**Background**

A toy maker who moulds plastics and assembles by hand wants a mini robot vacuum cleaner for small rooms. Buyers have hard floors and little storage space. They want a cordless helper that starts at one press and looks like a full-size robot cleaner with a raised sensor housing. There is no app or remote control.

**Goals**

- Pick up fluff, hair, dust, crumbs and fine sand, and wipe the floor behind the pick-up over at least 80 mm with a replaceable cloth.
- Sweep at least 5 mm beyond the body's widest line on both sides, to reach along skirtings.
- Travel at 0.15 m/s or more, and turn away from walls and furniture unaided.
- Hold at least 30 mL of dirt, carry 20 g, and be emptied without tools.
- Run for 33 minutes (0.55 h) on a charge, at 3.7 V and 2.6 W, and recharge within 4 hours.

**Constraints**

- Body no more than 195 mm across, apart from whatever sweeps beyond it, and 55 mm high; mass no more than 350 g.
- Dry, level indoor floors; hair will reach the moving parts.
- Charging from 5 V USB through a lead with a 3.5 x 1.35 mm barrel plug. The robot must not drive off while plugged in.
- 200,000 a year.
- Mould tools should open in one straight line; side-moving cores must be few and small. Assembly uses screwdrivers and bench presses.

**Design reasoning**

**What the brief asks of the machine**

At 3.7 V, 2.6 W is 0.7 A for everything that turns. The height of 55 mm must hold wheels, fan, dust and lid. With 20 g of dirt the robot weighs about 330 g, so the wheels share 3.2 N. I estimate the rolling and wiping drag at 0.22 N. The hard case is a blocked body, which must free itself.

**Turning away from a wall on 0.7 A**

1. *One drive motor and a swivelling pair of wheels.* Two driven wheels with bump sensors would steer better. But the fan takes 0.45 A and one drive motor 0.25 A; a second motor drawing only 0.1 A brings the total to 0.8 A, or 3.0 W. So one motor turns an upright shaft, and a 20-tooth bevel gear on it drives a 16-tooth pinion on the axle. The axle sits in a carrier that can turn endlessly. When the body is blocked, the pinion walks round the bevel gear until the wheels point to a free way.

2. *Both wheels are fast on the axle.* A push F at the 12 mm wheel radius turns the carrier with F x 12 x 20/16 = 15F. With only one wheel driven, 13.5 mm off centre, the moment is either 0.22 x (15 + 13.5) = 6.3 mN m, above the estimated 5 mN m of pad friction, or it nearly cancels and the carrier would not turn when blocked. With both wheels fixed, tyre scrub helps to hold the course, by estimate up to 0.7 N.

3. *Ratios.* A single-start worm on a 20-tooth wheel, then 14 to 42 teeth, gives 60 : 1 to the shaft and 48 : 1 to the axle. At 8,000 rpm the 24 mm wheels run at 167 rpm, or 0.21 m/s. The tyres' rounded corners stay within 20.3 mm of the swivel axis, in a well of 22 mm radius.

**Bringing dirt to a 45 mm slot**

4. *Two side brushes from the same motor.* They turn against each other, inwards at the front. Their centres are 114 mm apart and each reaches 37.5 mm, which leaves 39 mm unswept between them; the suction slot is 45 mm wide and covers it. Sideways they reach 57 + 37.5 = 94.5 mm, 7 mm past the body. They clear the swivelling wheels by about 2 mm.

5. *Round belts, from pulleys of 3.5 mm radius to 7.5 mm.* They give 187 rpm and slip at an estimated 6 mN m when hair jams a brush, so the gears are spared.

**Lifting it with a flat fan**

6. *A short fan motor under the dust box.* It is 12.3 mm long. The 25 mm can of the drive motor, stood upright here, would raise the deck from 45 to 57.7 mm, over the limit. The impeller's vanes run at 23.5 m/s (20.4 mm radius, 11,000 rpm). I estimate 1.6 L/s, or about 6.5 m/s up the chimney. That is to be tested.

7. *A mesh that roofs the dirt.* Air enters through the chimney, leaves upward through 2,000 mm2 of mesh and passes down through the fan to slots in the rear wall. Loose dirt can fall off the mesh when the fan stops, since its dirty side faces down.

**Emptying from above**

8. *The box lifts out under a hinged lid.* A rear drawer was the alternative. But the nozzle must reach 2.5 mm above the floor, 3 mm below the belly, so a drawer would need a separate nozzle and a second seal. The lifted box takes its nozzle along and needs only a foam ring to the blower. The ring is squeezed from 3 to 2.1 mm, and ribs on the lid hold the box down.

9. *The cloth rides on a sprung shoe.* Two leaves in the base floor press it down with 0.18 N/mm x 0.8 mm = 0.14 N. Peeling the cloth off would bend the leaves, so two hooks stop the shoe 0.3 mm below its free position. The shoe is 82 mm long and its hook tape 80 mm, since a 60 mm shoe would press 20 mm less than the brief asks. The fan motor's wires pass round the shoe's right end.

**One button, one cell**

10. *A 400 mAh lithium cell.* 2.6 W for 0.55 h is 1.43 Wh; the cell holds 1.48 Wh. Charging at 150 mA takes 2.7 h plus the final taper.

11. *The latching switch carries only a transistor's gate current.* It is in series with the jack's break contact, so the charging plug stops both motors. Cell and motors each have a resettable fuse. The cell's plug does not fit the motors' sockets. The motors' two wire pairs run in forks below the belts and dust box, the cell's short pair runs free, and none crosses a joint.

**What each drive needs and has**

| Axis | Needs | Has |
|---|---|---|
| Drive motor, cruising | 0.55 mN m (estimate) | 0.6 rated |
| Drive motor, freeing itself | 0.85 mN m (estimate) | 2.0 at stall |
| Each brush | 3 mN m (estimate) | 6 at belt slip |
| Fan | 0.75 mN m (estimate) | 0.9 rated |

For the first line, wheels and brushes ask (0.22 x 12)/48 + 2 x 3/43 = 0.19 mN m without losses. The worm passes about 55 %; the other meshes, bearings and belts take the rest.

**Making 200,000 a year**

- Case, lid, dust box, carrier and wheels: ABS, injection moulded. Draft is 0.7 degrees on most walls, and windows let the core or cavity form most hooks and catches in a straight pull.
- Gears: nylon against acetal in every mesh, because like plastics wear each other faster. Gearbox case and cover are nylon, in which the layshaft and upright shaft run.
- Layshaft, upright shaft, axle and gear pin: headed steel wire with knurled seats, and shoulders that set each hub's place.
- Brush hubs: polypropylene, moulded and then drilled for their tufts.
- Tyres: moulded TPE. Scraper lip: extruded TPE, cut to length.
- Mesh, foam and felt: die cut.
- Bought: motors, cell, switch, jack, connectors, belts, tufts, hook tape, idler pins and 29 screws.

**Putting it together**

1. Press the worm onto the drive motor. Screw the fan motor under the blower floor, then press the impeller onto its shaft. Press the bevel gear and worm wheel onto their shafts.
2. Pass the upright shaft up through carrier and gearbox case, stand in the layshaft and press on the output gear.
3. Lay in the motor, grease the train and close the cover. Fit the upper gears and press in the gear pin; then fit the axle with its wheels, and the carrier cap.
4. Clip the idlers into the base. Lay in the scraper, slide its clamp forward under the shoe's ears and screw it down.
5. Screw in gearbox and blower, lay in the cell, then screw in the board and plug in.
6. Fit spindles, pulleys and belts, then the button. Screw the turret to the shell, and close the shell with six screws from below.
7. Lay the mesh in the dust box, snap on its cover and drop it in. Hook on the lid, push on the brushes, and fit hook tape and cloth.

For service, dust box, mesh, brushes and cloth come off by hand. Two screws under the carrier free the axle, and the six case screws open the rest.

**Check against the brief**

- Body 175 mm across and 50 mm high, against 195 and 55 mm: met.
- Mass 310 g in the model, of 350 g: met.
- Speed 0.21 m/s, for 0.15 m/s: met at rated motor speed.
- Sweep 7 mm past each side, for 5 mm: met.
- Wiping over 80 mm: met in width, as shoe and hook tape press the middle 80 mm of the 100 mm cloth. How well it wipes is to be tested.
- Dirt, 30 mL: met, with about 33 mL below the chimney's edge; the whole space up to the mesh is about 50 mL.
- Payload of 20 g: included in the wheel load; to be tested.
- Emptying without tools: met, as lid, box and cover open by hand.
- Start at one press: met by the latching button.
- Running 33 min at 2.6 W: to be tested. A new cell's rated charge gives 0.4 Ah / 0.7 A = 34 min, with nothing in hand for losses or ageing. It needs a cell of more charge, and a charging current raised to match.
- Charging in about 3 h from USB: met, as 2.7 h leaves 1.3 h of the 4 h for the taper.
- No driving on charge: met by the break contact.
- Straight-opening tools: met, with small slides or side cores on six mouldings: lid, worm, both upper gears, brush spindle and brush pulley.
- Only screwdrivers and bench presses: missed, as board and motor leads are soldered, and hot-melt holds the mesh to its frame and the wires in their forks. The toy maker must be asked whether to buy board, wired motors and framed mesh in ready-made, and the forks must be made to grip the wires without glue.
- 200,000 a year: not shown; mould cavities and assembly hours must be worked out.
- Hair in the moving parts: to be tested. The brushes pull off for cleaning, but the axle needs a screwdriver.
- Pick-up and turning away from furniture: to be tested. Crumbs over 2.5 mm high cannot pass under the nozzle, so its front edge must be raised.

Weak spots I accept: grit over about 1 mm is too heavy for the air. The turret is only for looks.

Two stay open. The drive has no slip clutch, so the robot must not be pressed down and pushed like a toy car: it needs a clutch, or the toy maker's yes to a warning, which isn't in yet. The drive motor cruises within a tenth of its rating, by estimate: its torque must be measured, and a stronger motor fitted if it is over.

One I do not accept: nothing senses a stair edge, and a robot that drops down the stairs can hit or trip someone. This need is missed. Before release, the robot must be made to stop at an edge by itself, and this tested. Still to be worked out are floor sensors for every direction in which the swivelling wheels can drive it, how they cut the drive motor's current in time, and where their own current comes from, as the cell has nothing in hand. The model does not have this yet.

design.py (build123d, millimetres) builds the pieces and their assembly, and ends with product, the parts list, where each made piece names the folder of its shop programs. Its other words: bodies: what moves as one, the first standing still; joins: how the copies of a body hold; joints: a tree, each at 0 in the pose drawn; flexible: thin and springy; stops: copies that meet at the end of a range; couples: gears, screws, belts and cables; followers: pushed along until they touch; rolls: how it runs on the floor; cables: drawn only; order: each copy with the way it comes from, and how far; show: about six seconds of the product at work; along: threaded on before the wire is fixed; pushed: stays until it is moved on; in_place: wound, tied or threaded where it sits; limbs: a latch, tab or flap that bends as part of its piece; yearly: how many are made in a year; spec: the ratings, loads, sizes and flows of such a product; drives: what moves each axis; tools: tool points with their payload. Part 1 of 3:

FILE: design.py
"""Mini floor-sweeping robot with a bump-and-go drive. +y is forward, +x its right side."""

from functools import cache
from math import acos, atan2, cos, degrees, hypot, pi, radians, sin, sqrt, tan

from build123d import *


def polar(r, angle, about=(0, 0)):
    return (about[0] + r * cos(radians(angle)), about[1] + r * sin(radians(angle)))


def both_sides(*spots):
    return [(side * x, y) for x, y in spots for side in (1, -1)]


# Mouldings
WALL, SKIN, THIN = 1.7, 1.5, 1.2  # case; lid and its tray; inner parts, wells and ribs
DRAFT = 0.7
TAPER = tan(radians(DRAFT))
TIGHT, SNUG, PLAY = 0.08, 0.04, 0.2  # on the diameter: press fit; that on a motor shaft or in a hard hub; running fit
TYRE_STRETCH = 0.5  # on the diameter
CUT, KEEP, APART = Mode.SUBTRACT, Mode.INTERSECT, Mode.PRIVATE
UP, DOWN, RIGHT, LEFT = (0, 0, 1), (0, 0, -1), (1, 0, 0), (-1, 0, 0)

# Body
BODY_R, RIM_R, DECK_R, BEVEL_R = 87.5, 81.7, 80.3, 78
RIM_Z, SHOULDER_Z, DECK_Z, TOP_Z = 43.5, 38, 45, 50
BELLY_Z, SPLIT_Z, BELLY_FILLET, REVEAL = 5.5, 31, 4, 0.5  # underside and the seam of the case
FLOOR_Z, CEILING_Z = BELLY_Z + WALL, DECK_Z - WALL
SEAM_Y, SEAM_GAP, RIM_GAP = 17.8, 0.5, 0.3
NOTCH = [(80, 3.6), (92, -0.9), (92, 6.8), (79.4, 10.6)]  # the mock bumper's ends
SCOOP_R, SCOOP_W, TAB_W, TAB_OUT = 15, 19, 16, 0.9  # finger scoop, and the lid's lip over it
TURRET_AT, TURRET_W, TURRET_CORNER, TURRET_EDGE, SURROUND_W, SURROUND_H = (0, 41.7), 30.6, 12.3, 1.6, 35.5, 1.2
TURRET_SCREWS, TURRET_SEAT_Z = [(0, 10.5), (0, -10.5)], 41.7
BUTTON_AT, BUTTON_W, BUTTON_CORNER, BUTTON_Z, BUTTON_TRAVEL = (23.7, 52), 9.3, 2.6, 47.3, 2
BUTTON_LATCHED, BUTTON_GAP, FLANGE_Z = 1.5, 0.4, CEILING_Z - 0.4

# Thread-forming screws: 2.6 in the case, 2.3 inside
CASE_PILOT, CASE_CLEAR, CASE_BOSS, CASE_POCKET = 2.1, 2.9, 5.2, 5.6
PILOT, CLEAR, BOSS, LUG, SPIGOT, SPIGOT_H = 1.85, 2.6, 4.6, 6.4, 3.8, 0.6
PILOT_L, POST_CORE = 8, 2.4  # tall posts are cored from below up to their pilot holes
CASE_SCREWS = both_sides(*(polar(77, a) for a in (69, -14, -66)))
CASE_SEAT_Z, CASE_BOSS_Z = 26.3, 28
RIM_RIBS = (90, 59, 20, -5, -30, -48, -73)  # angles on the right half

# Lid: tray, hinge and catch
TRAY_Z = 37
TRAY_UNDER_Z = TRAY_Z - SKIN
HINGE_X, HINGE_Y, HINGE_Z, HINGE_D, HOOK_W, CHEEK_T = 62, 13.3, 42.25, 2.2, 5, 1.8
LID_OPEN, CATCH_Z, CATCH_W, CATCH_BARB, CATCH_RAMP, CATCH_BEND = 91, 33, 7, 1.25, 50, 7.5
POCKET, POCKET_AT, POCKET_Z = (20, 34), (58.5, -14), 28  # for a finger on each side of the dust box

# Swivel drive
SWIVEL_AT, WELL_R, WELL_TOP_Z, ROOF_Z = (0, 55), 22, 20.5, 25
WHEEL_D, WHEEL_W, RIM_D, HUB_L, TRACK, TREADS = 24, 7, 19, 7.6, 27, 24
AXLE_Z, AXLE_D, UPRIGHT_D, LAY_D, PIVOT_D = WHEEL_D / 2, 2.8, 3.2, 2.6, 2  # journals; pivots at the shafts' ends
WHEEL_SEAT_D, PINION_SEAT_D, CROWN_SEAT_D = 2, 3.2, 3.6  # knurled seats
WHEEL_FIT = 0.03  # a light press: the knurl carries the torque, and ABS crazes under a lasting hoop stress
CARRIER_R, CARRIER_W, CARRIER_TOP_Z, JOURNAL_D, JOURNAL_Z = 15, 19, 24.6, 6.4, 19
CAP_SCREWS, CAP_SEAT_Z, CAP_ROOM_R = [(0, 11.6), (0, -11.6)], 10.1, 6
BEVEL_MODULE, CROWN_TEETH, AXLE_TEETH, BEVEL_FACE = 0.6, 20, 16, 2.6
CROWN_BACK, PINION_BACK = 6.85, 8.1  # from the cones' apex
IDLERS, IDLER_PIN_D, IDLER_PIN_L, IDLER_SEAT_L = both_sides((50, -45)), 2.5, 20, 12.4
CLIP_X, CLIP_W, CLIP_GAP, CLIP_Z = 8.25, 2.5, 1.8, 11.05

# Gearbox, about the swivel axis: worm 1 : 20, spur stage 14 : 42
# Worm, teeth, bevel pair, all shaft holes and the brush spindles get silicone grease at assembly; thrust pads and belt grooves stay dry
MODULE, BACKLASH, WHEEL_TEETH, PINION_TEETH, OUTPUT_TEETH, TAKE_OFF_TEETH, SHIFT = 0.5, 0.09, 20, 14, 42, 20, 0.3
WORM_D, WORM_L, WORM_HUB_L, LEAD = 5, 9, 4.6, pi * MODULE
CLOSER, SPUR_ROOT = PLAY / 2, 1.35  # the load pushes spur gears apart in their bearings: they stand closer, with deeper roots (in modules)
TAKE_OFF_X = (MODULE * TAKE_OFF_TEETH - CLOSER) / 2
LAY_AT = (-TAKE_OFF_X, -sqrt((MODULE * (PINION_TEETH + OUTPUT_TEETH) / 2 - CLOSER) ** 2 - TAKE_OFF_X**2))
PIN_AT = (TAKE_OFF_X, LAY_AT[1])
WORM_Y, WORM_Z = LAY_AT[1] - (MODULE * WHEEL_TEETH + WORM_D) / 2, 29.8
WORM_X = LAY_AT[0] - WORM_L / 2  # where its thread begins
BOX_FLOOR_Z, BOX_TOP_Z, CHAMBER_R = ROOF_Z + 1.3, 34.7, 12
WHEEL_Z, WHEEL_FACE, OUTPUT_Z, OUTPUT_FACE, OUTPUT_RECESS, GEARS_TOP_Z = 28.3, 3, 31.7, 2.6, 0.7, 34.55
TAKE_OFF_Z, TAKE_OFF_FACE, TAKE_OFF_H, LAY_FOOT_Z = 36.5, 2.4, 5.7, 26.1
WORM_WHEEL_SEAT_D, OUTPUT_SEAT_D, TAKE_OFF_SEAT_D = 3, 2.4, 1.8  # knurled seats
LAY_COLLAR_Z, PIN_BOSS_Z, COVER_SEAT_Z = WHEEL_Z - 0.6, TAKE_OFF_Z - 0.1, BOX_TOP_Z + 1.9
PIN_FOOT_Z, ANVIL_GAP = OUTPUT_Z - 0.7, 0.1  # lower end of the gear pin's boss, and the room under it
BOX_EAR_R, BOX_EAR_ANGLES, BOX_EAR_Z = 27.8, (55, 172, -48), ROOF_Z + 2.2
COVER_SCREWS = [(0, 14.4), (13, -6.2), (-34, -8), (-9, -26.6)]
MOTOR_X, MOTOR_L, MOTOR_D, MOTOR_FLATS, SHAFT_D, SHAFT_OUT = -16.2, 25, 20, 15, 2, 9.5  # 130-size can
MOTOR_TAIL_D, MOTOR_TAIL_L = 10, 2  # boss on the end cap of a 130-size motor
MOTOR_TAB_PITCH, MOTOR_TAB_Z = 12.6, 2  # its two solder tabs
MOTOR_TABS = both_sides((MOTOR_TAB_PITCH / 2, MOTOR_TAB_Z))

# Side brushes
BRUSH_AT, BRUSH_R, BRUSH_ANGLE, TUFTS, TUFT_SPLAY = (57, 37), 37.5, 17, 3, 14
BRUSH_HUB_R, BRUSH_HUB_H, BRUSH_Z, BRUSH_TOP_Z = 10, 8, 2, 13.5
BRUSH_HEX, HEX_PLAY, BARB, BARB_Z, PRONG_GAP, PRONG_ROOT_Z = 4.6, 0.3, 0.4, 4.8, 2.6, 10.6
TUFT_D, TUFT_Z, TUFT_DIP, TUFT_BEND, TUFT_DEPTH = 2.2, 4.3, 12, 5.2, 4.5
DOME_R, DOME_Z, TOWER_Z, SPINDLE_D, PULLEY_SOCKET = 12.5, 15.5, 36.3, 6, 3
PULLEY_Z = TOWER_Z + PLAY
PULLEY_SEAT_Z = PULLEY_Z + PULLEY_SOCKET + THIN
BELT_Z, BELT_D, SMALL_PULLEY_R, PULLEY_R = 40.5, 1.2, 3.5, 7.5

# Blower, about the fan's axis
# The vanes' tips run at 23 m/s and draw about 1.6 L/s with 0.75 mN m: 6.5 m/s up the chimney, which lifts crumbs and sand
FAN_AT, IMPELLER_R, BLADES, EYE_R, DUCT_TURN = (0, -46), 21, 9, 12, 28
SCROLL_R, SCROLL_STEP, DUCT_END_R = IMPELLER_R + 1.5, 5, BODY_R - WALL - 1.5
FAN_MOTOR_D, FAN_MOTOR_L, FAN_SHAFT_OUT, FAN_MOTOR_HOLES = 24.4, 12.3, 7, [(0, 8), (0, -8)]  # 300-size can
BLOWER_Z, SCROLL_H = 20.7, 7.2
SCROLL_Z = BLOWER_Z + THIN
HOOD_Z, IMPELLER_Z, BLOWER_SEAT_Z = SCROLL_Z + SCROLL_H + THIN, SCROLL_Z + 0.7, SCROLL_Z + 1.8
MOTOR_SEAT_Z = BLOWER_Z + 1
BLOWER_EARS = [(27.6, 20), (35.7, 160), (27.6, 310)]
OUTLETS, OUTLET_W, OUTLET_PITCH, VENTS, VENT_PITCH, VENT_Y = 9, 3.6, 5.2, 4, 7, -76

# Dust box of 50 mL, filter and scraper
BIN_W, BIN_FRONT, BIN_STEP, BIN_REAR, BIN_CORNER, LEDGE = 100, 12.5, -18, -64, 10, 1
BIN_Z, SHELF_Z, BIN_TOP_Z, BIN_GAP, BIN_GUIDE_Z = 10.2, 32.4, 41.8, 0.4, 22
EAR_Y, EAR_L, EAR_OUT = -6, 16, 3
CLASP_Y, CLASP_W, CLASP_T, CLASP_GAP, CLASP_BITE, CLASP_BEND = -25.5, 5, 1.1, 0.6, 0.5, 5.5  # the cover's two catches
CLASP_X, CLASP_FOOT_Z = BIN_W / 2 + CLASP_GAP, SHELF_Z - 2.5
SLOT_L, SLOT_W, NOZZLE_Z, CHIMNEY_Z = 45, 5, 2.5, 27
NOZZLE_WALL = 1.4
SLOT_Y = BIN_FRONT - LEDGE - 0.5 - NOZZLE_WALL - SLOT_W / 2  # the chimney stands against the front wall
FILTER_Z, FILTER_T, FILTER_RIM, FILTER_GRIP_X, FILTER_INSET = SHELF_Z + THIN, 0.5, 2.5, 24, THIN + 0.3
FILTER_W, FILTER_FRONT, FILTER_REAR = BIN_W - 2 * FILTER_INSET, BIN_FRONT - FILTER_INSET, BIN_STEP - 1.5
THROAT_D, GASKET_D, GASKET_T = 28, 34, 3
LIP_L, LIP_Y, LIP_Z, LIP_FLANGE, CLAMP_Z, CLAMP_T, CLAMP_BOSS_Z = 60, 0.8, 0.4, 7.5, 8.25, 1.4, 12
CLAMP_SCREWS = [(x, -24.5) for x in (-26, 0, 26)]

# Mop. It clings to the hook tape on a shoe, which two leaves of the base's floor press down with 0.18 N a mm.
# The leaves are drawn as moulded, with the tape MOP_PRELOAD into the felt: on the floor they give by that, and the mop wipes with 0.15 N
TAPE_Y, TAPE_L, TAPE_W, TAPE_T, MOP_L, MOP_W, MOP_T = -14, 80, 10, 1.5, 100, 26, 3
MOP_PRELOAD, LEAF_X, LEAF_W, LEAF_ROOT_Y, LEAF_SLIT = 0.8, 18, 5, -52, 1.2
SHOE, SHOE_Z = (TAPE_L + 2, TAPE_W + 1), MOP_T + TAPE_T - MOP_PRELOAD
# Two hooks of the lip clamp slide under the shoe's ears and take the pull when the mop is peeled off
SHOE_EAR, STOP_W, STOP_T, STOP_LAP, STOP_GAP, STOP_PLAY, STOP_DRAFT = (4.5, 5), 4, 1.4, 2, 0.3, 0.5, 4
STOP_X, STOP_Z, STOP_SLIDE = (SHOE[0] + STOP_W) / 2 + 0.7, BELLY_Z - STOP_GAP, STOP_LAP + STOP_PLAY
STOP_LEG_Y = TAPE_Y + STOP_LAP / 2 - STOP_SLIDE

# Electrics
CELL_AT, CELL_D, CELL_L, CELL_RIBS = (62.5, -4), 14.4, 52, (-8, 10)  # 14500 cell with its protection board, in its sleeve
PAD_T, CELL_Z, CRADLE_RIBS, CRADLE_OUT = 2, FLOOR_Z + 1.4 + CELL_D / 2, (-22, -2, 18), 2.8
BOARD_AT, BOARD_T = BUTTON_AT, 1.6  # the board's origin lies under the switch
BOARD_Z = SPLIT_Z - BOARD_T
BOARD_OUTLINE = [(-6.5, -8), (40, -8), (43, -1), (22.8, 18), (12, 18), (9, 14.5), (-6.5, 14.5)]
BOARD_HOLES, BOARD_REST = [(6.5, 10.8), (35.5, -3.5)], (-4.8, -6.2)
PEG_D, PEG_OUT, PEG_ANGLES, PEG_PLAYS = 1.6, 5.5, (227, 100), (0.1, 0.2)  # a locating peg beside each screw
BOARD_PEGS = [polar(PEG_OUT, angle, hole) for angle, hole in zip(PEG_ANGLES, BOARD_HOLES)]
SWITCH_W, SWITCH_H, STEM, STEM_Z = 8.5, 8.5, (3, 2), 45.6
PH = {"socket": (5.9, 7.6, 4.8), "plug": (4.8, 6.85, 3.6), "collar": (5.8, 1.2, 4.5), "in": 5, "pitch": 2}
XH = {"socket": (7.4, 11.5, 6.1), "plug": (5.8, 7.75, 4.2), "collar": (7.3, 1.2, 5.7), "in": 6, "pitch": 2.5}
SOCKETS = [((8.8, -8), PH), ((16, -8), PH), ((24, -10), XH)]  # drive motor, fan motor, cell
JACK_ANGLE, JACK_R, JACK, JACK_AXIS, LAMP_ANGLE = 47, 86.8, (11.5, 5, 6), 3.2, 52  # for a 3.5 x 1.35 barrel plug
WIRE_D, WIRE_LANE_Y, WIRE_LANE_Z, WIRE_POSTS = 1.1, 19, 24, (-30, 12)
FAN_LANE_X, FAN_FORKS, FORK_SLOT = 50.5, (14, -21), 2.9  # the lane runs between the lip clamp's hook and the cell's cradle


def shifted(spot, by):
    return (spot[0] + by[0], spot[1] + by[1])


BOX_POSTS = [polar(BOX_EAR_R, a, SWIVEL_AT) for a in BOX_EAR_ANGLES]
BLOWER_POSTS = [polar(r, a, FAN_AT) for r, a in BLOWER_EARS]
BOARD_POSTS = [shifted(spot, BOARD_AT) for spot in BOARD_HOLES]
TALL_POSTS = [(BOX_POSTS, ROOF_Z), (BLOWER_POSTS, BLOWER_Z), (BOARD_POSTS, BOARD_Z)]


# Features that mouldings share. Each works on the part that is being built.


def pad(sketch, z0, z1, mode=Mode.ADD, draft=DRAFT):
    """The sketch, drawn from z0 to z1 and narrowing by the draft on its way."""
    start = Plane((0, 0, z0), z_dir=(0, 0, z1 - z0))
    prisms = extrude(Pos(0, 0, z0) * sketch, abs(z1 - z0), dir=start.z_dir, mode=APART).solids()
    if draft:
        prisms = [prism.draft(prism.faces().filter_by(Plane.XY, reverse=True), start, draft) for prism in prisms]
    return Part(prisms) if mode == APART else add(prisms, mode=mode)


def along_x(sketch, x0, x1, mode=Mode.ADD):
    """A (y, z) sketch, drawn from x0 to x1."""
    return extrude(Plane.YZ.offset(x0) * sketch, x1 - x0, dir=(1, 0, 0), mode=mode)


def outline(points, rounds=None):
    """A polygon; rounds gives the radius at some of its corners, by their number."""
    area = sum(a[0] * b[1] - b[0] * a[1] for a, b in zip(points, [*points[1:], points[0]]))
    with BuildSketch() as sketch:
        Polygon(*(points if area > 0 else points[::-1]), align=None)
        for corner, radius in (rounds or {}).items():
            fillet(sketch.vertices().sort_by_distance((*points[corner], 0))[0], radius)
    return sketch.sketch


def boxes(length, width, spots=((0, 0),), corner=0, turn=0):
    with BuildSketch() as sketch:
        with Locations(*spots):
            RectangleRounded(length, width, corner, turn) if corner else Rectangle(length, width, turn)
    return sketch.sketch


def discs(d, spots=((0, 0),)):
    with BuildSketch() as sketch:
        with Locations(*spots):
            Circle(d / 2)
    return sketch.sketch


def spokes(r0, r1, width, angles, about=(0, 0), corner=0):
    return boxes(r1 - r0, width, [Location(polar((r0 + r1) / 2, a, about), a) for a in angles], corner)


def hexagon(flats):
    with BuildSketch() as sketch:
        RegularPolygon(flats / 2, 6, major_radius=False)
    return sketch.sketch


def cushion(width, corner):
    """A square with bulging sides and round corners."""
    with BuildSketch() as sketch:
        Circle(width)
        for angle in range(0, 360, 90):
            with Locations(polar(width, angle)):
                Circle(1.5 * width, mode=KEEP)
        fillet(sketch.vertices(), corner)
    return sketch.sketch


def turned(profile, spots=((0, 0),), mode=Mode.ADD, rounds=None):
    """An (r, z) profile, revolved about an upright axis at each spot."""
    solid = revolve(Plane.XZ * outline(profile, rounds), Axis.Z, mode=APART)
    with Locations(*spots):
        return add(solid, mode=mode)


def posts(d, z0, z1, spots=((0, 0),), mode=Mode.ADD):
    """Round posts, d across at their free end z1."""
    return turned([(0, z0), (d / 2 + abs(z1 - z0) * TAPER, z0), (d / 2, z1), (0, z1)], spots, mode)


def bores(d, z0, z1, spots=((0, 0),), lead=0.25, narrows=0):
    """Pin holes from their mouth z0, which has a lead-in, to z1."""
    step = lead if z1 > z0 else -lead
    mouth = [(d / 2 + lead, z0), (d / 2, z0 + step)] if lead else [(d / 2, z0)]
    turned([(0, z0), *mouth, (d / 2 - narrows, z1), (0, z1)], spots, CUT)


def cored(d, z0, z1, spots=((0, 0),)):
    """Deep holes, with draft: d across under their mouth z0."""
    bores(d, z0, z1, spots, narrows=abs(z1 - z0) * tan(radians(0.55)))


# Case


def notches(z_end, grow=0):
    """The two rim notches as they run from the seam to z_end; grown by a wall, their backing."""
    with BuildSketch() as sketch:
        add(outline(NOTCH))
        if grow + abs(z_end - SPLIT_Z):
            offset(amount=grow + abs(z_end - SPLIT_Z) * TAPER, kind=Kind.INTERSECTION)
        mirror(about=Plane.YZ)
    return pad(sketch.sketch, z_end, SPLIT_Z, APART)


@cache
def base_skin(inset=0):
    with BuildPart() as skin:
        r, z = BODY_R - inset, BELLY_Z + inset
        turned([(0, z), (r - 0.6, z), (r, SPLIT_Z), (0, SPLIT_Z)], rounds={1: BELLY_FILLET - inset})
        add(notches(BELLY_Z - 1, inset), mode=CUT)
    return skin.part


def outlet_slots():
    spots = [((k - (OUTLETS - 1) / 2) * OUTLET_PITCH, -BODY_R) for k in range(OUTLETS)]
    return pad(boxes(OUTLET_W, 10, spots), SPLIT_Z, SCROLL_Z, APART)


def wheel_arch(grow):
    """The room of an idler; grown by a wall, its housing."""
    r = WHEEL_D / 2 + 1.3 + grow
    with BuildPart() as arch:
        pad(boxes(HUB_L + 0.8 + 2 * grow, 2 * r + 0.5), BELLY_Z + grow / 2, AXLE_Z + r)
        fillet(arch.edges().group_by(Axis.Z)[-1].filter_by(Axis.X), r - 0.8)
    return arch.part


def pin_slot():
    """The way that an idler's pin is pushed up: between the clips' fingers, into two half-round seats."""
    r, reach = IDLER_PIN_D / 2 + 0.05, IDLER_PIN_L / 2 + 0.4
    with BuildPart() as slot:
        along_x(outline([(-1.5, BELLY_Z), (1.5, BELLY_Z), (1.4, FLOOR_Z), (CLIP_GAP / 2, CLIP_Z), (-CLIP_GAP / 2, CLIP_Z), (-1.4, FLOOR_Z)]), -reach, reach)
        with BuildSketch(mode=APART) as seat:
            add([discs(2 * r, [(0, AXLE_Z - 0.04)]), outline([(-1.6, BELLY_Z), (1.6, BELLY_Z), (r, AXLE_Z - 0.04), (-r, AXLE_Z - 0.04)])])
        along_x(seat.sketch, -IDLER_SEAT_L / 2 - 0.1, IDLER_SEAT_L / 2 + 0.1)
    return slot.part


def post_cores():
    with BuildPart() as cores:
        for spots, top in TALL_POSTS:
            posts(POST_CORE, BELLY_Z, top - PILOT_L, spots)
    return cores.part


def jack_relief():
    return pad(spokes(BODY_R - 3.5, BODY_R + 1, JACK[1] + 0.6, [JACK_ANGLE]), SPLIT_Z, SPLIT_Z - 0.4, APART)


def mop_spring(grow):
    """Plan of the mop's shoe and its two leaves; grown by a slit, their window in the floor."""
    with BuildSketch() as sketch:
        add(boxes(SHOE[0] + 2 * grow, SHOE[1] + 2 * grow, [(0, TAPE_Y)], 1.5 + grow))
        add(boxes(LEAF_W + 2 * grow, TAPE_Y - LEAF_ROOT_Y, both_sides((LEAF_X, (TAPE_Y + LEAF_ROOT_Y) / 2))))
    return sketch.sketch


@cache
def make_base():
    brushes = both_sides(BRUSH_AT)
    wire_posts = [(x, WIRE_LANE_Y) for x in WIRE_POSTS]
    floor_forks = [(FAN_LANE_X, y) for y in FAN_FORKS]
    sunk = FLOOR_Z - 0.5  # features begin inside the floor
    with BuildPart() as base:
        add(base_skin())
        add(base_skin(WALL), mode=CUT)
        add([outlet_slots(), jack_relief()], mode=CUT)
        # ribs round the rim; their tips lead the upper shell on
        r = BODY_R - WALL
        rib = outline([(r - 4, sunk), (r - 1.5, sunk), (r + 0.3, FLOOR_Z + 3), (r + 0.3, SPLIT_Z - 0.5), (r - 0.15, SPLIT_Z - 0.5),
                       (r - 0.2, SPLIT_Z + 1.3), (r - 0.8, SPLIT_Z + 2.2), (r - 1.9, SPLIT_Z + 2.2)])
        with BuildPart(mode=APART) as rim_rib:
            extrude(Plane.XZ * rib, 1, both=True)
            pad(boxes(20, 1.55, [(r, 0)]), sunk, SPLIT_Z + 3, KEEP, 0.55)
        with Locations(*(Rot(Z=a) for a in sorted({*RIM_RIBS, *(180 - a for a in RIM_RIBS)}))):
            add(rim_rib.part)
        # towers for the case screws, with a socket for the shell's bosses; the one beside the button fits closely and locates the shell
        posts(CASE_POCKET + 2.4, sunk, CASE_BOSS_Z + 1.2, CASE_SCREWS)
        posts(CASE_POCKET, BELLY_Z, CASE_SEAT_Z, CASE_SCREWS, CUT)
        for play, spots in ((0.1, CASE_SCREWS[:1]), (0.3, CASE_SCREWS[1:])):
            bores(CASE_BOSS + play, CASE_BOSS_Z + 1.2, CASE_BOSS_Z, spots)
        bores(CASE_CLEAR, CASE_SEAT_Z, CASE_BOSS_Z, CASE_SCREWS, 0)
        # well of the swivel drive; the ties of its three posts locate the gearbox
        posts(2 * (WELL_R + THIN), sunk, WELL_TOP_Z, [SWIVEL_AT])
        posts(BOSS, sunk, ROOF_Z, BOX_POSTS)
        pad(spokes(WELL_R + 0.5, BOX_EAR_R - 1.5, 1.4, BOX_EAR_ANGLES, SWIVEL_AT), sunk, WELL_TOP_Z - 0.5)
        pad(spokes(WELL_R + THIN + 0.2, BOX_EAR_R - 1.5, 1, BOX_EAR_ANGLES, SWIVEL_AT), WELL_TOP_Z - 0.5, WELL_TOP_Z + 2)
        posts(2 * WELL_R, BELLY_Z, WELL_TOP_Z, [SWIVEL_AT], CUT)
        # domes and towers of the side brushes
        posts(2 * (DOME_R + SKIN), sunk, DOME_Z + SKIN, brushes)
        posts(SPINDLE_D + 2.4, DOME_Z, TOWER_Z, brushes)
        # the board's posts, ribbed against the push of the charging plug
        posts(BOSS, sunk, BOARD_Z, BOARD_POSTS)
        pad(boxes(10, 1.4, BOARD_POSTS, turn=JACK_ANGLE), sunk, BOARD_Z - 3)
        for post, angle in zip(BOARD_POSTS, PEG_ANGLES):
            peg = [polar(PEG_OUT, angle, post)]
            posts(PEG_D + 1.4, sunk, BOARD_Z, peg)
            turned([(0, BOARD_Z), (PEG_D / 2, BOARD_Z), (PEG_D / 2, SPLIT_Z), (PEG_D / 2 - 0.3, SPLIT_Z + 0.5), (0, SPLIT_Z + 0.5)], peg)
            if angle % 180 != JACK_ANGLE:
                pad(spokes(0, PEG_OUT, 1.4, [angle], post), sunk, BOARD_Z - 3)
        # cradle of the cell: two buttressed walls, and two ribs edge-on at each end
        side, end, (first, *_, last) = CELL_D / 2 + 0.2, CELL_L / 2 + 0.3, CRADLE_RIBS
        with BuildSketch(mode=APART) as cradle:
            add(boxes(THIN, last - first + THIN, both_sides((side + THIN / 2, (first + last) / 2))))
            add(boxes(CRADLE_OUT, THIN, both_sides(*((side + CRADLE_OUT / 2, y) for y in CRADLE_RIBS))))
        pad(Pos(CELL_AT) * cradle.sketch, sunk, CELL_Z + 2)
        pad(Pos(CELL_AT) * boxes(THIN, 7, both_sides((2.5, end + 3.5), (2.5, -end - 3.5))), sunk, CELL_Z)
        # hollows of the domes, and the spindles' bores
        posts(2 * DOME_R, BELLY_Z, DOME_Z, brushes, CUT)
        posts(SPINDLE_D + PLAY - (TOWER_Z - DOME_Z) * 2 * TAPER, DOME_Z, TOWER_Z, brushes, CUT)
        # idler housings; under each end of the pin two fingers spring shut, and a post stops it endways
        with Locations(*IDLERS):
            add(wheel_arch(THIN))
        pad(boxes(IDLER_SEAT_L, 5.6, IDLERS), sunk, AXLE_Z + IDLER_PIN_D / 2 + 1.3)
        pad(boxes(THIN, 5, [shifted(spot, end) for spot in IDLERS for end in both_sides(((IDLER_PIN_L + THIN) / 2 + 0.25, 0))]), sunk, AXLE_Z + 1.5)
        with BuildPart(mode=APART) as fingers:
            along_x(outline([(-2.4, sunk), (2.4, sunk), (1.6, CLIP_Z), (-1.6, CLIP_Z)]), -CLIP_W, CLIP_W)
            pad(boxes(CLIP_W, 6), sunk, CLIP_Z, KEEP)
        with Locations(*(shifted(spot, end) for spot in IDLERS for end in both_sides((CLIP_X, 0)))):
            add(fingers.part)
        with Locations(*IDLERS):
            add(wheel_arch(0), mode=CUT)
            add(pin_slot(), mode=CUT)
        # blower posts, each with a fence for the ear
        posts(BOSS, sunk, BLOWER_Z, BLOWER_POSTS)
        for r, angle in BLOWER_EARS:
            pad(spokes(r + 1.5, r + LUG / 2 + 1.8, 1.4, [angle], FAN_AT), sunk, BLOWER_Z)
            pad(spokes(r + LUG / 2 + 0.15, r + LUG / 2 + 1.5, 1, [angle], FAN_AT), BLOWER_Z, BLOWER_SEAT_Z)
        # pilot holes of the tall posts
        add(post_cores(), mode=CUT)
        for spots, top in TALL_POSTS:
            cored(PILOT, top, top - PILOT_L, spots)
        # suction slot, the scraper's slit and the bosses of its clamp
        posts(BOSS, sunk, CLAMP_BOSS_Z, CLAMP_SCREWS)
        cored(PILOT, CLAMP_BOSS_Z, BELLY_Z + 1, CLAMP_SCREWS)
        pad(boxes(SLOT_L + 2 * NOZZLE_WALL + 0.4, SLOT_W + 2 * NOZZLE_WALL + 0.4, [(0, SLOT_Y)], 3.4), FLOOR_Z, BELLY_Z, CUT)
        pad(boxes(LIP_L + 0.6, THIN + 0.3, [(0, LIP_Y)]), FLOOR_Z, BELLY_Z, CUT)
        # the mop's shoe, a shallow tray on two leaves; at each end an ear, and a way in for the clamp's hook
        pad(mop_spring(LEAF_SLIT), FLOOR_Z, BELLY_Z, CUT, 0)
        pad(boxes(SHOE[0] + 2 * (SHOE_EAR[0] + LEAF_SLIT), SHOE[1] + 2 * LEAF_SLIT, [(0, TAPE_Y)], 1), FLOOR_Z, BELLY_Z, CUT, 0)
        pad(mop_spring(0), BELLY_Z, BELLY_Z + THIN, draft=0)
        pad(boxes(SHOE[0] + 2 * SHOE_EAR[0], SHOE_EAR[1], [(0, STOP_LEG_Y + STOP_PLAY + SHOE_EAR[1] / 2)], 0.5), BELLY_Z, BELLY_Z + THIN, draft=0)
        pad(boxes(*SHOE, [(0, TAPE_Y)], 1.5), BELLY_Z, SHOE_Z)
        pad(boxes(SHOE[0] - 2 * THIN, SHOE[1] - 2 * THIN, [(0, TAPE_Y)], 0.5), BELLY_Z + THIN, SHOE_Z + THIN, CUT)
        # floor vents for the motors, and forks that keep the wires below the belts and the dust box
        pad(boxes(3.5, 8, [((k - (VENTS - 1) / 2) * VENT_PITCH, VENT_Y) for k in range(VENTS)], 1), FLOOR_Z, BELLY_Z, CUT)
        pad(boxes(1.5, 6, wire_posts), sunk, WIRE_LANE_Z + 2.5)
        pad(boxes(4, FORK_SLOT, wire_posts), WIRE_LANE_Z + 2.5, WIRE_LANE_Z - 0.8, CUT)
        pad(boxes(5, 1.5, floor_forks), sunk, FLOOR_Z + 4)
        pad(boxes(FORK_SLOT, 4, floor_forks), FLOOR_Z + 4, FLOOR_Z, CUT)
    return base.part


def bin_body(grow, top=BIN_TOP_Z):
    """The dust box's stepped body, grown all round; a wall less is its room, a gap more its well."""
    with BuildPart() as body:
        for rear, bottom, inset in ((BIN_REAR, SHELF_Z - grow, 0), (BIN_STEP - LEDGE, BIN_Z - grow, LEDGE)):
            lean = grow - inset + (top - BIN_TOP_Z) * TAPER
            pad(boxes(BIN_W + 2 * lean, BIN_FRONT - rear + 2 * lean, [(0, (BIN_FRONT + rear) / 2)], BIN_CORNER + lean), top, bottom)
    return body.part


def tray(grow, z0, z1):
    """The recess that the lid lies in, from z0 to z1; grown by a wall, its underside."""
    with BuildSketch() as sketch:
        Circle(DECK_R + RIM_GAP + grow + (z0 - TRAY_Z) * TAPER)
        with Locations((0, SEAM_Y + SEAM_GAP + grow)):
            Rectangle(2 * BODY_R, BODY_R, align=(Align.CENTER, Align.MIN), mode=CUT)
    return pad(sketch.sketch, z0, z1, APART)


def finger_pockets(grow):
    """The hollows in the tray under the dust box's ears and round its cover's catches; grown by a wall, their undersides."""
    return pad(boxes(POCKET[0] + 2 * grow, POCKET[1] + 2 * grow, both_sides(POCKET_AT), 3 + grow), TRAY_Z, POCKET_Z - grow, APART)


def scoop(grow):
    with BuildPart() as ball:
        with Locations((0, -DECK_R - 1, RIM_Z + sqrt(SCOOP_R**2 - (SCOOP_W / 2) ** 2))):
            Sphere(SCOOP_R + grow, rotation=(0, 90, 0))
    return ball.part


@cache
def shell_skin():
    with BuildPart() as skin:
        turned([(0, SPLIT_Z), (BODY_R - REVEAL, SPLIT_Z), (BODY_R - REVEAL, SPLIT_Z + REVEAL), (BODY_R, SPLIT_Z + REVEAL),
                (BODY_R - 0.2, SHOULDER_Z), (RIM_R, RIM_Z), (DECK_R + 0.4, RIM_Z), (DECK_R + 0.35, RIM_Z - 0.5),
                (DECK_R - 0.05, RIM_Z - 0.5), (DECK_R - 0.1, RIM_Z), (BEVEL_R, DECK_Z), (0, DECK_Z)], rounds={4: 2})
        add(notches(DECK_Z + 1), mode=CUT)
    return skin.part


def jack_windows():
    """Notches in the shell's lower edge for the charging jack and its lamp."""
    with BuildPart() as windows:
        pad(spokes(BODY_R - 3.5, BODY_R + 1, JACK[1] + 0.6, [JACK_ANGLE]), SPLIT_Z, SPLIT_Z + JACK[2] + 0.4)
        pad(spokes(BODY_R - 3.5, BODY_R + 1, 2, [LAMP_ANGLE]), SPLIT_Z, SPLIT_Z + 2)
    return windows.part


def hinge_windows():
    """The openings under the hinge bars, through which the core forms their undersides."""
    with BuildPart() as windows:
        half = HINGE_D / 2
        wedge = outline([(HINGE_Y - half - 0.4, TRAY_UNDER_Z), (HINGE_Y + half + 0.4, TRAY_UNDER_Z), (HINGE_Y + half, HINGE_Z), (HINGE_Y - half, HINGE_Z)])
        for x in (HINGE_X, -HINGE_X):
            along_x(wedge, x - HOOK_W / 2 - 0.3, x + HOOK_W / 2 + 0.3)
    return windows.part


@cache
def make_upper_shell():
    turret_cups = [shifted(spot, TURRET_AT) for spot in TURRET_SCREWS]
    with BuildPart() as shell:
        add(shell_skin())
        with BuildPart(mode=CUT):  # the room inside
            turned([(0, SPLIT_Z), (BODY_R - WALL, SPLIT_Z), (BODY_R - WALL - 0.2, SHOULDER_Z - 0.7), (RIM_R - 0.6, RIM_Z - 1.8),
                    (DECK_R - 0.9, RIM_Z - 1.8), (BEVEL_R - 0.6, CEILING_Z), (0, CEILING_Z)])
            add([notches(DECK_Z + 1, WALL), tray(SKIN, DECK_Z, TRAY_UNDER_Z), scoop(SKIN)], mode=CUT)
        # well of the dust box, open below for its nozzle, with a shelf over the blower
        with BuildPart():
            add(bin_body(BIN_GAP + THIN, TRAY_Z))
            split(bisect_by=Plane.XY.offset(BIN_GUIDE_Z))
        add(finger_pockets(THIN))
        # ribs that hold the cell down
        pad(boxes(10, 1.3, [shifted(CELL_AT, (0, y)) for y in CELL_RIBS]), TRAY_UNDER_Z, CELL_Z + CELL_D / 2)
        add([tray(0, DECK_Z + 1, TRAY_Z), scoop(0)], mode=CUT)
        add(finger_pockets(0), mode=CUT)
        add(Pos(0, 0, BIN_GAP) * bin_body(BIN_GAP, TRAY_Z), mode=CUT)
        bores(GASKET_D + 2, SHELF_Z, SHELF_Z - 2, [FAN_AT], 0)
        # hinge bars between cheeks, whose fronts stop the open lid
        half = HINGE_D / 2
        cheek = outline([(HINGE_Y - 5, TRAY_Z), (HINGE_Y + half + 0.1, TRAY_Z), (HINGE_Y + half, HINGE_Z + half), (HINGE_Y - half - 0.1, HINGE_Z + half)], {2: half, 3: 1})
        with BuildPart():
            along_x(cheek, -BODY_R, BODY_R)
            pad(boxes(HOOK_W + 0.6 + 2 * CHEEK_T, 14, both_sides((HINGE_X, HINGE_Y))), TRAY_Z, RIM_Z, KEEP)
            pad(boxes(HOOK_W + 0.6, 14, both_sides((HINGE_X, HINGE_Y))), RIM_Z, TRAY_Z, CUT, 0)
        add(hinge_windows(), mode=CUT)
        with Locations(*((x, HINGE_Y, HINGE_Z) for x in (HINGE_X, -HINGE_X))):
            Cylinder(half - 0.02, HOOK_W + 1.6, rotation=(0, 90, 0))
        # window for the lid's catch, and the keeper that it hooks under
        edge = -DECK_R - RIM_GAP
        along_x(outline([(edge, TRAY_UNDER_Z), (edge + 3.4, TRAY_UNDER_Z), (edge + 3.5, RIM_Z), (edge - 0.8, RIM_Z)]), -CATCH_W / 2 - 1, CATCH_W / 2 + 1, CUT)
        pad(boxes(CATCH_W, THIN, [(0, edge - THIN / 2)]), TRAY_UNDER_Z, CATCH_Z)
        # the turret's surround and screw cups, and the button's hole
        grown = (SURROUND_W - TURRET_W) / 2
        with BuildPart() as surround:
            pad(Pos(TURRET_AT) * cushion(SURROUND_W, TURRET_CORNER + grown), DECK_Z, DECK_Z + SURROUND_H, draft=5)
            fillet(surround.edges().group_by(Axis.Z)[-1], 0.8)
            pad(Pos(TURRET_AT) * cushion(TURRET_W + 0.5, TURRET_CORNER + 0.25), DECK_Z + SURROUND_H, DECK_Z, CUT)
        posts(BOSS + 3, CEILING_Z + 0.5, TURRET_SEAT_Z, turret_cups)
        bores(BOSS + 0.4, DECK_Z, TURRET_SEAT_Z + 1.3, turret_cups)
        bores(CLEAR, TURRET_SEAT_Z, DECK_Z, turret_cups, 0)
        pad(Pos(BUTTON_AT) * cushion(BUTTON_W + 2 * BUTTON_GAP, BUTTON_CORNER + BUTTON_GAP), DECK_Z, CEILING_Z, CUT)
        # bosses of the case screws
        for under, ahead in ((CEILING_Z, True), (TRAY_UNDER_Z, False)):
            spots = [spot for spot in CASE_SCREWS if (spot[1] > SEAM_Y) == ahead]
            posts(CASE_BOSS, under + 0.1, CASE_BOSS_Z, spots)
            cored(CASE_PILOT, CASE_BOSS_Z, under - 0.1, spots)
        add(jack_windows(), mode=CUT)
    return shell.part


@cache
def make_lid():
    under, slot = DECK_Z - SKIN, 2 * (DECK_Z - SKIN - HINGE_Z)
    with BuildPart() as lid:
        turned([(0, under), (DECK_R - 2.3, under), (DECK_R - 1.3, under - 0.8), (DECK_R - 1.2, TRAY_Z), (DECK_R - 0.1, TRAY_Z),
                (DECK_R, under), (BEVEL_R, DECK_Z), (0, DECK_Z)])
        # front edge: rounded on top, its skirt cut back to swing clear of the tray
        with BuildPart(mode=KEEP):
            along_x(outline([(-BODY_R, TRAY_Z), (HINGE_Y, TRAY_Z), (SEAM_Y, under), (SEAM_Y, DECK_Z), (-BODY_R, DECK_Z)], {3: 1.2}), -BODY_R, BODY_R)
        # hooks, open to the front with their jaws at 45 degrees: the upright lid lifts off, and pushed past its stop it rides off unbroken
        throat, jaw_y, jaw_z = HINGE_Y - slot / 2, HINGE_Y + 0.4, HINGE_Z - 2.2
        hook = outline([(throat - THIN - 0.4, under), (throat - THIN, HINGE_Z - 1.05), (jaw_y - 0.8, jaw_z - 0.9), (jaw_y, jaw_z - 0.9), (jaw_y, jaw_z),
                        (throat, jaw_z + jaw_y - throat), (throat, under)], {1: 1.5, 5: 0.8})
        with BuildPart():
            along_x(hook, -BODY_R, BODY_R)
            pad(boxes(HOOK_W, 14, both_sides((HINGE_X, HINGE_Y))), under, TRAY_Z, KEEP)
        # finger lip
        with BuildSketch(mode=APART) as lip:
            with Locations((0, -DECK_R - TAB_OUT + 2)):
                Ellipse(TAB_W / 2 + 1.5, 2)
        pad(lip.sketch, under, under - THIN, draft=0)
        # catch: a tongue of the skirt between two slits; its barb bites 0.8 and is ramped both ways, so that a pull of about 6 N opens the lid
        pad(boxes(CATCH_W + 2.4, 6, [(0, -DECK_R)]), TRAY_Z, under - THIN, CUT)
        face, heel = -DECK_R + 0.1, CATCH_Z + 0.3
        crest = heel - CATCH_BARB / tan(radians(CATCH_RAMP))
        tongue = outline([(face, under - 1), (face, heel), (face - CATCH_BARB, crest), (face - CATCH_BARB, CATCH_Z - 0.95),
                          (face + 0.1, CATCH_Z - 2.3), (face + 1.05, CATCH_Z - 2.3), (face + 1.15, under - 1)])
        with BuildPart():
            along_x(tongue, -CATCH_W, CATCH_W)
            pad(boxes(CATCH_W, 6, [(0, -DECK_R)]), under, CATCH_Z - 3, KEEP)
        # ribs that hold the dust box down
        pad(boxes(THIN, 40, both_sides((25, (BIN_FRONT + BIN_REAR) / 2))), under, BIN_TOP_Z + THIN)
    return lid.part


@cache
def make_turret():
    height, foot = TOP_Z - DECK_Z, TURRET_SEAT_Z + 1.3 - DECK_Z
    with BuildPart() as turret:
        pad(cushion(TURRET_W, TURRET_CORNER), 0, height, draft=2)
        fillet(turret.edges().group_by(Axis.Z)[-1], TURRET_EDGE)
        with BuildPart(mode=CUT) as hollow:
            pad(cushion(TURRET_W - 2 * SKIN, TURRET_CORNER - SKIN), 0, height - SKIN, draft=2)
            fillet(hollow.edges().group_by(Axis.Z)[-1], 0.5)
        posts(BOSS, height - 1, foot, TURRET_SCREWS)
        cored(PILOT, foot, height - SKIN, TURRET_SCREWS)
    return turret.part


@cache
def make_button():
    height = BUTTON_Z - FLANGE_Z
    with BuildPart() as button:
        pad(cushion(BUTTON_W, BUTTON_CORNER), 0, height, draft=1)
        fillet(button.edges().group_by(Axis.Z)[-1], 0.7)
        pad(boxes(BUTTON_W + 2.4, BUTTON_W, corner=1.5), 0, -1)  # flange under the deck
        pad(cushion(BUTTON_W - 2, BUTTON_CORNER - 1), -1, -0.2, CUT)
        pad(boxes(STEM[0] + 2, STEM[1] + 2, corner=0.8), 0, -1)
        pad(boxes(STEM[0] - SNUG, STEM[1] - SNUG), -1, STEM_Z - FLANGE_Z, CUT, 0)
    return button.part


# Gears


def flank(module, teeth, shift, depth=1.25):
    """(radius, half angle) of an involute tooth at its root, base, middle and tip."""
    pitch, pressure = module * teeth / 2, radians(20)
    base, root, tip = pitch * cos(pressure), pitch - (depth - shift) * module, pitch + (1 + shift) * module
    involute = lambda a: tan(a) - a
    at_base = (module * (pi / 2 + 2 * shift * tan(pressure)) - BACKLASH) / (2 * pitch) + involute(pressure)
    start = max(base, root + 0.1)
    curve = [(r, at_base - involute(acos(base / r))) for r in (start, (start + tip) / 2, tip)]
    return [(root, curve[0][1]), *curve]


def toothed(points, teeth):
    """The outline of a wheel from one flank's points, with a tooth on +x."""
    rise, fall = ([polar(r, side * degrees(half)) for r, half in points] for side in (-1, 1))
    with BuildLine() as tooth:
        Line(*rise[:2])
        ThreePointArc(*rise[1:])
        ThreePointArc(rise[-1], (points[-1][0], 0), fall[-1])
        ThreePointArc(*fall[:0:-1])
        Line(*fall[1::-1])
        Line(fall[0], polar(points[0][0], 360 / teeth - degrees(points[0][1])))
    return Face(Wire([edge.rotate(Axis.Z, 360 * k / teeth) for k in range(teeth) for edge in tooth.edges()]))


def spur(teeth, z0, z1, shift=0):
    pad(toothed(flank(MODULE, teeth, shift, SPUR_ROOT), teeth), z0, z1, draft=0)


def bevel(teeth, mate, back, bore):
    """A straight bevel gear, its apex at the origin, its teeth running into a shroud at the back."""
    cone, r, h = atan2(teeth, mate), BEVEL_MODULE * teeth / 2, BEVEL_MODULE * mate / 2
    on_back_cone = [(r + (s := rho - r / cos(cone)) * cos(cone), h - s * sin(cone), half / cos(cone))
                    for rho, half in flank(BEVEL_MODULE, teeth / cos(cone), 0)]
    section = lambda z: Pos(0, 0, z) * toothed([(a * z / b, half) for a, b, half in on_back_cone], teeth)
    (root_r, root_z, _), (tip_r, tip_z, _), toe = on_back_cone[0], on_back_cone[-1], 1 - BEVEL_FACE / hypot(r, h)
    loft([section(toe * tip_z - 0.3), section(back - 0.5)], ruled=True)
    turned([(0, toe * root_z), (toe * root_r - 0.1, toe * root_z), (toe * tip_r + 0.1, toe * tip_z - 0.1), (tip_r, toe * tip_z - 0.1),
            (tip_r, back), (0, back)], mode=KEEP)
    turned([(0, back - 1.05), (tip_r + 0.1, back - 1.05), (tip_r + 0.1, back), (0, back)])
    bores(bore, toe * root_z, back)


def toe_depth(mate):
    """From the cones' apex to the face of the bevel gear that meshes with mate."""
    cone = atan2(CROWN_TEETH + AXLE_TEETH - mate, mate)
    return (1 - BEVEL_FACE * 2 / (BEVEL_MODULE * hypot(CROWN_TEETH, AXLE_TEETH))) * BEVEL_MODULE * (mate / 2 + 1.25 * sin(cone))


@cache
def make_bevel_gear():
    with BuildPart() as gear:
        bevel(CROWN_TEETH, AXLE_TEETH, CROWN_BACK, CROWN_SEAT_D - TIGHT)
    return gear.part


@cache
def make_bevel_pinion():
    with BuildPart() as pinion:
        bevel(AXLE_TEETH, CROWN_TEETH, PINION_BACK, PINION_SEAT_D - TIGHT)
    return pinion.part


@cache
def make_worm():
    tip, root, slope = WORM_D / 2 + MODULE, WORM_D / 2 - 1.25 * MODULE, tan(radians(20))
    half = lambda r: LEAD / 4 + BACKLASH / 2 + (r - WORM_D / 2) * slope
    first = (WORM_L / 2) % LEAD - LEAD  # a groove lies at the middle of its length, on +x
    groove = outline([(root, first - half(root)), (tip + 0.1, first - half(tip + 0.1)), (tip + 0.1, first + half(tip + 0.1)), (root, first + half(root))])
    with BuildPart() as worm:
        turned([(0, 0), (tip - 0.5, 0), (tip, 0.5), (tip, WORM_L - 0.5), (tip - 0.5, WORM_L), (0, WORM_L)])
        one_turn = sweep(Plane.XZ * groove, Edge.make_helix(LEAD, LEAD, WORM_D / 2, (0, 0, first)), is_frenet=True, mode=APART)
        for k in range(round(WORM_L / LEAD) + 2):
            add(Pos(0, 0, k * LEAD) * one_turn, mode=CUT)
        turned([(0, -WORM_HUB_L), (WORM_D / 2, -WORM_HUB_L), (WORM_D / 2, -0.3), (root - 0.1, 0.3), (0, 0.3)])
        bores(SHAFT_D - SNUG, -WORM_HUB_L, MOTOR_X + SHAFT_OUT - WORM_X)
    return worm.part


@cache
def make_worm_wheel():
    with BuildPart() as wheel:
        spur(WHEEL_TEETH, 0, WHEEL_FACE)
        spur(PINION_TEETH, WHEEL_FACE, GEARS_TOP_Z - WHEEL_Z, SHIFT)
        bores(WORM_WHEEL_SEAT_D - SNUG, 0, GEARS_TOP_Z - WHEEL_Z)
    return wheel.part


@cache
def make_output_gear():
    hub, rim = OUTPUT_SEAT_D / 2 + 1.8, MODULE * OUTPUT_TEETH / 2 - 2.1
    with BuildPart() as gear:
        spur(OUTPUT_TEETH, 0, OUTPUT_FACE, -SHIFT)
        for face, web in ((0, OUTPUT_RECESS), (OUTPUT_FACE, OUTPUT_FACE - OUTPUT_RECESS)):
            turned([(hub, face), (rim, face), (rim - 0.2, web), (hub + 0.2, web)], mode=CUT)
        posts(2 * hub - 0.4, OUTPUT_FACE, GEARS_TOP_Z - OUTPUT_Z)
        bores(OUTPUT_SEAT_D - TIGHT, 0, GEARS_TOP_Z - OUTPUT_Z, lead=0.15)
    return gear.part


def belt_groove(r, z):
    """The points of a pulley's groove from its lower flange to its upper, for a belt on radius r at height z."""
    root = r - BELT_D / 2
    return [(r + 0.9, z - 0.95), (root + 0.35, z - 0.6), (root, z - 0.25), (root, z + 0.25), (root + 0.35, z + 0.6), (r + 0.9, z + 0.95)]


def take_off(bore):
    flange = SMALL_PULLEY_R + 0.9
    with BuildPart() as gear:
        spur(TAKE_OFF_TEETH, 0, TAKE_OFF_FACE)
        turned([(0, TAKE_OFF_FACE), (flange - 0.1, TAKE_OFF_FACE), *belt_groove(SMALL_PULLEY_R, BELT_Z - TAKE_OFF_Z), (flange, TAKE_OFF_H), (0, TAKE_OFF_H)])
        bores(bore, 0, TAKE_OFF_H, lead=0.15)
    return gear.part


@cache
def make_take_off_gear():
    return take_off(TAKE_OFF_SEAT_D - TIGHT)


@cache
def make_reversing_gear():
    return take_off(LAY_D + PLAY)


# Steel shafts, along z. Each hub is pressed over a lead-in cone onto its own knurled seat, up to a shoulder.
# The crests stand 0.15 over the size drawn, and clear every other bore that they pass


def shaft_profile(*lengths):
    """The (r, z) outline of a shaft from its lengths (diameter, from, to). A gap between two lengths is a cone; both ends are chamfered."""
    (r0, z0), *side, (r1, z1) = [(d / 2, z) for d, *ends in lengths for z in ends]
    return [(0, z0), (r0 - 0.25, z0), (r0, z0 + 0.25), *side, (r1, z1 - 0.25), (r1 - 0.25, z1), (0, z1)]


CONE, SEAT, PLAIN = 0.35, True, False
CROWN_Z, CROWN_TOP_Z, PINION_X = AXLE_Z + toe_depth(AXLE_TEETH), AXLE_Z + CROWN_BACK, toe_depth(CROWN_TEETH)
OUTPUT_SEAT_Z = OUTPUT_Z + 2.1  # short, so that the gear's teeth are in mesh before its hub grips
PIN_HEAD_Z = TAKE_OFF_Z + TAKE_OFF_H + 0.15
AXLE_STEP, AXLE_END = (TRACK - HUB_L) / 2, (TRACK + HUB_L) / 2

SHAFTS = {  # diameter, from, to, knurled or not
    "Upright shaft": [(5.2, CROWN_Z - 0.9, CROWN_Z, PLAIN), (CROWN_SEAT_D, CROWN_Z, CROWN_TOP_Z - CONE, SEAT), (UPRIGHT_D, CROWN_TOP_Z, OUTPUT_Z, PLAIN),
                      (OUTPUT_SEAT_D, OUTPUT_Z, OUTPUT_SEAT_Z, SEAT), (PIVOT_D, OUTPUT_SEAT_Z + CONE, COVER_SEAT_Z, PLAIN)],
    "Layshaft": [(PIVOT_D, LAY_FOOT_Z, LAY_COLLAR_Z, PLAIN), (4.2, LAY_COLLAR_Z, WHEEL_Z, PLAIN), (WORM_WHEEL_SEAT_D, WHEEL_Z, GEARS_TOP_Z - CONE, SEAT),
                 (LAY_D, GEARS_TOP_Z, TAKE_OFF_Z, PLAIN), (TAKE_OFF_SEAT_D, TAKE_OFF_Z, TAKE_OFF_Z + TAKE_OFF_H, SEAT)],
    "Gear pin": [(TAKE_OFF_SEAT_D, PIN_BOSS_Z - 5, PIN_BOSS_Z, SEAT), (LAY_D, PIN_BOSS_Z, PIN_HEAD_Z, PLAIN), (4.2, PIN_HEAD_Z, PIN_HEAD_Z + 0.7, PLAIN)],
    "Axle": [(WHEEL_SEAT_D, -AXLE_END, -AXLE_STEP, SEAT), (AXLE_D, -AXLE_STEP, PINION_X - 0.8, PLAIN), (4.3, PINION_X - 0.8, PINION_X, PLAIN),
             (PINION_SEAT_D, PINION_X, PINION_BACK - CONE, SEAT), (AXLE_D, PINION_BACK, AXLE_STEP, PLAIN), (WHEEL_SEAT_D, AXLE_STEP, AXLE_END, SEAT)],
}


def shaft(name):
    with BuildPart() as pin:
        turned(shaft_profile(*(length[:3] for length in SHAFTS[name])))
    return pin.part


def make_upright_shaft():
    return shaft("Upright shaft")


def make_layshaft():
    return shaft("Layshaft")


def make_gear_pin():
    return shaft("Gear pin")


def make_axle():
    return shaft("Axle")


# Gearbox and swivel, about the swivel axis


def chamber(grow):
    """Plan of the room round the gears."""
    rear, left, right = WORM_Y - WORM_D / 2 - 1.3 - grow, MOTOR_X + 1.4 - grow, PIN_AT[0] + 4 + grow
    with BuildSketch() as sketch:
        Circle(CHAMBER_R + grow)
        add(outline([(left, -4 + grow), (left, rear), (right, rear), (right, -4 + grow)], {2: 6 + grow}))
    return sketch.sketch


def motor_bay(grow):
    return boxes(MOTOR_L + 0.3 + 2 * grow, MOTOR_D + 0.4 + 2 * grow, [(MOTOR_X - MOTOR_L / 2, WORM_Y)])


def motor_section(grow):
    """The motor's (y, z) outline: round, with two flats."""
    with BuildSketch() as sketch:
        Circle(MOTOR_D / 2 + grow)
        Rectangle(2 * MOTOR_D, MOTOR_FLATS + 2 * grow, mode=KEEP)
    return sketch.sketch


def gearbox_plan():
    with BuildSketch() as sketch:
        add([chamber(THIN + 0.1), motor_bay(THIN + 0.1)])
    return sketch.sketch


def motor_tail_slot():
    return pad(boxes(6, MOTOR_FLATS + 1, [(MOTOR_X - MOTOR_L, WORM_Y)]), BOX_TOP_Z, ROOF_Z, APART)


def motor_tail_relief():
    """Room in case and cover for the boss on the motor's end cap."""
    return along_x(discs(MOTOR_TAIL_D + 2 * PLAY, [(WORM_Y, WORM_Z)]), MOTOR_X - MOTOR_L - MOTOR_TAIL_L, MOTOR_X - MOTOR_L, APART)


@cache
def make_gearbox_case():
    ears = [polar(BOX_EAR_R, a) for a in BOX_EAR_ANGLES]
    with BuildPart() as case:
        # the well's roof with its skirt and three ears
        turned([(0, ROOF_Z), (WELL_R - 0.1, ROOF_Z), (WELL_R, WELL_TOP_Z), (WELL_R + THIN, WELL_TOP_Z), (WELL_R + THIN + 0.1, ROOF_Z),
                (WELL_R + THIN + 0.1, BOX_FLOOR_Z), (0, BOX_FLOOR_Z)])
        pad(spokes(WELL_R - 3, BOX_EAR_R + LUG / 2, LUG, BOX_EAR_ANGLES, corner=LUG / 2 - 0.2), ROOF_Z, BOX_EAR_Z, draft=0)
        bores(CLEAR, BOX_EAR_Z, ROOF_Z, ears, 0)
        # rest that takes the finger's push on the switch off the board's posts
        posts(3, BOX_FLOOR_Z, BOARD_Z - PLAY, [shifted(shifted(BOARD_REST, BOARD_AT), (-SWIVEL_AT[0], -SWIVEL_AT[1]))])
        # walls, and the trough that the motor lies in
        pad(gearbox_plan(), ROOF_Z, BOX_TOP_Z)
        with BuildPart():
            along_x(Pos(WORM_Y, WORM_Z) * motor_section(THIN + 0.1), MOTOR_X - 2 * MOTOR_L, 0)
            pad(motor_bay(THIN + 0.1), ROOF_Z, WELL_TOP_Z, KEEP)
        pad(chamber(0), BOX_TOP_Z, BOX_FLOOR_Z, CUT)
        with BuildPart(mode=CUT):
            along_x(Pos(WORM_Y, WORM_Z) * motor_section(0.05), MOTOR_X - 2 * MOTOR_L, 0)
            pad(motor_bay(1), WORM_Z, BOX_TOP_Z, draft=0)
            pad(motor_bay(0), BOX_TOP_Z, WELL_TOP_Z, KEEP, 0.55)
        add(motor_tail_slot(), mode=CUT)
        add(motor_tail_relief(), mode=CUT)
        nose = outline([(WORM_Y - 3.3, BOX_TOP_Z), (WORM_Y - 3.15, WORM_Z - 3.15), (WORM_Y + 3.15, WORM_Z - 3.15), (WORM_Y + 3.3, BOX_TOP_Z)], {1: 3, 2: 3})
        along_x(nose, MOTOR_X - 1, MOTOR_X + 2, CUT)
        # bosses of the cover's screws, with spigots that locate it
        posts(BOSS, ROOF_Z, BOX_TOP_Z, COVER_SCREWS)
        posts(SPIGOT, BOX_TOP_Z, BOX_TOP_Z + SPIGOT_H, COVER_SCREWS)
        cored(PILOT, BOX_TOP_Z + SPIGOT_H, BOX_FLOOR_Z + 0.5, COVER_SCREWS)
        # the carrier's journal, which is also the upright shaft's bearing; the layshaft's foot bearing
        posts(JOURNAL_D, ROOF_Z, JOURNAL_Z)
        posts(JOURNAL_D - 0.4, BOX_FLOOR_Z, OUTPUT_Z - 0.15)
        r = (UPRIGHT_D + PLAY) / 2  # it bears for 3 mm above its lead-in, and is relieved from there up
        turned([(0, JOURNAL_Z), (r + 0.3, JOURNAL_Z), (r, JOURNAL_Z + 0.3), (r, JOURNAL_Z + 3.3), (r + 0.12, OUTPUT_Z), (0, OUTPUT_Z)], mode=CUT)
        posts(BOSS, BOX_FLOOR_Z, LAY_COLLAR_Z - 0.05, [LAY_AT])
        bores(PIVOT_D + PLAY, LAY_COLLAR_Z - 0.05, LAY_FOOT_Z - 0.2, [LAY_AT])
        # hollow post that backs the cover's boss while the gear pin is pressed in
        posts(BOSS, BOX_FLOOR_Z, PIN_FOOT_Z - ANVIL_GAP, [PIN_AT])
        cored(PIVOT_D + PLAY, PIN_FOOT_Z - ANVIL_GAP, BOX_FLOOR_Z, [PIN_AT])
    return case.part


@cache
def make_gearbox_cover():
    motor_top = WORM_Z + MOTOR_FLATS / 2
    with BuildPart() as cover:
        pad(gearbox_plan(), BOX_TOP_Z, BOX_TOP_Z + THIN, draft=0)
        posts(LUG, BOX_TOP_Z, COVER_SEAT_Z, COVER_SCREWS)
        pad(boxes(MOTOR_L + 2.7, MOTOR_D + 0.6, [(MOTOR_X - MOTOR_L / 2, WORM_Y)], 1), BOX_TOP_Z + THIN, motor_top + THIN)  # hump that clamps the motor
        pad(boxes(MOTOR_L + 0.3, MOTOR_D - 1.8, [(MOTOR_X - MOTOR_L / 2, WORM_Y)]), BOX_TOP_Z, motor_top, CUT)
        add(motor_tail_relief(), mode=CUT)
        bores(SPIGOT + PLAY, BOX_TOP_Z, BOX_TOP_Z + SPIGOT_H + 0.1, COVER_SCREWS, 0.15)
        bores(CLEAR, COVER_SEAT_Z, BOX_TOP_Z, COVER_SCREWS, 0)
        posts(LAY_D + 2.6, BOX_TOP_Z + THIN, TAKE_OFF_Z - 0.25, [LAY_AT])
        posts(LAY_D + 2.6, BOX_TOP_Z + THIN, PIN_BOSS_Z, [PIN_AT])
        posts(BOSS, BOX_TOP_Z + THIN, COVER_SEAT_Z)
        posts(BOSS, BOX_TOP_Z, PIN_FOOT_Z, [PIN_AT])
        bores(PIVOT_D + PLAY, BOX_TOP_Z, COVER_SEAT_Z)
        bores(LAY_D + PLAY, BOX_TOP_Z, TAKE_OFF_Z, [LAY_AT])
        bores(TAKE_OFF_SEAT_D - TIGHT, PIN_BOSS_Z, OUTPUT_Z - 1, [PIN_AT], 0.15)
    return cover.part


def carrier_plan(grow):
    with BuildSketch() as sketch:
        Circle(CARRIER_R + grow)
        Rectangle(CARRIER_W + 2 * grow, 3 * CARRIER_R, mode=KEEP)
    return sketch.sketch


def axle_bore():
    return along_x(discs(AXLE_D + PLAY, [(0, AXLE_Z)]), -CARRIER_W, CARRIER_W, APART)
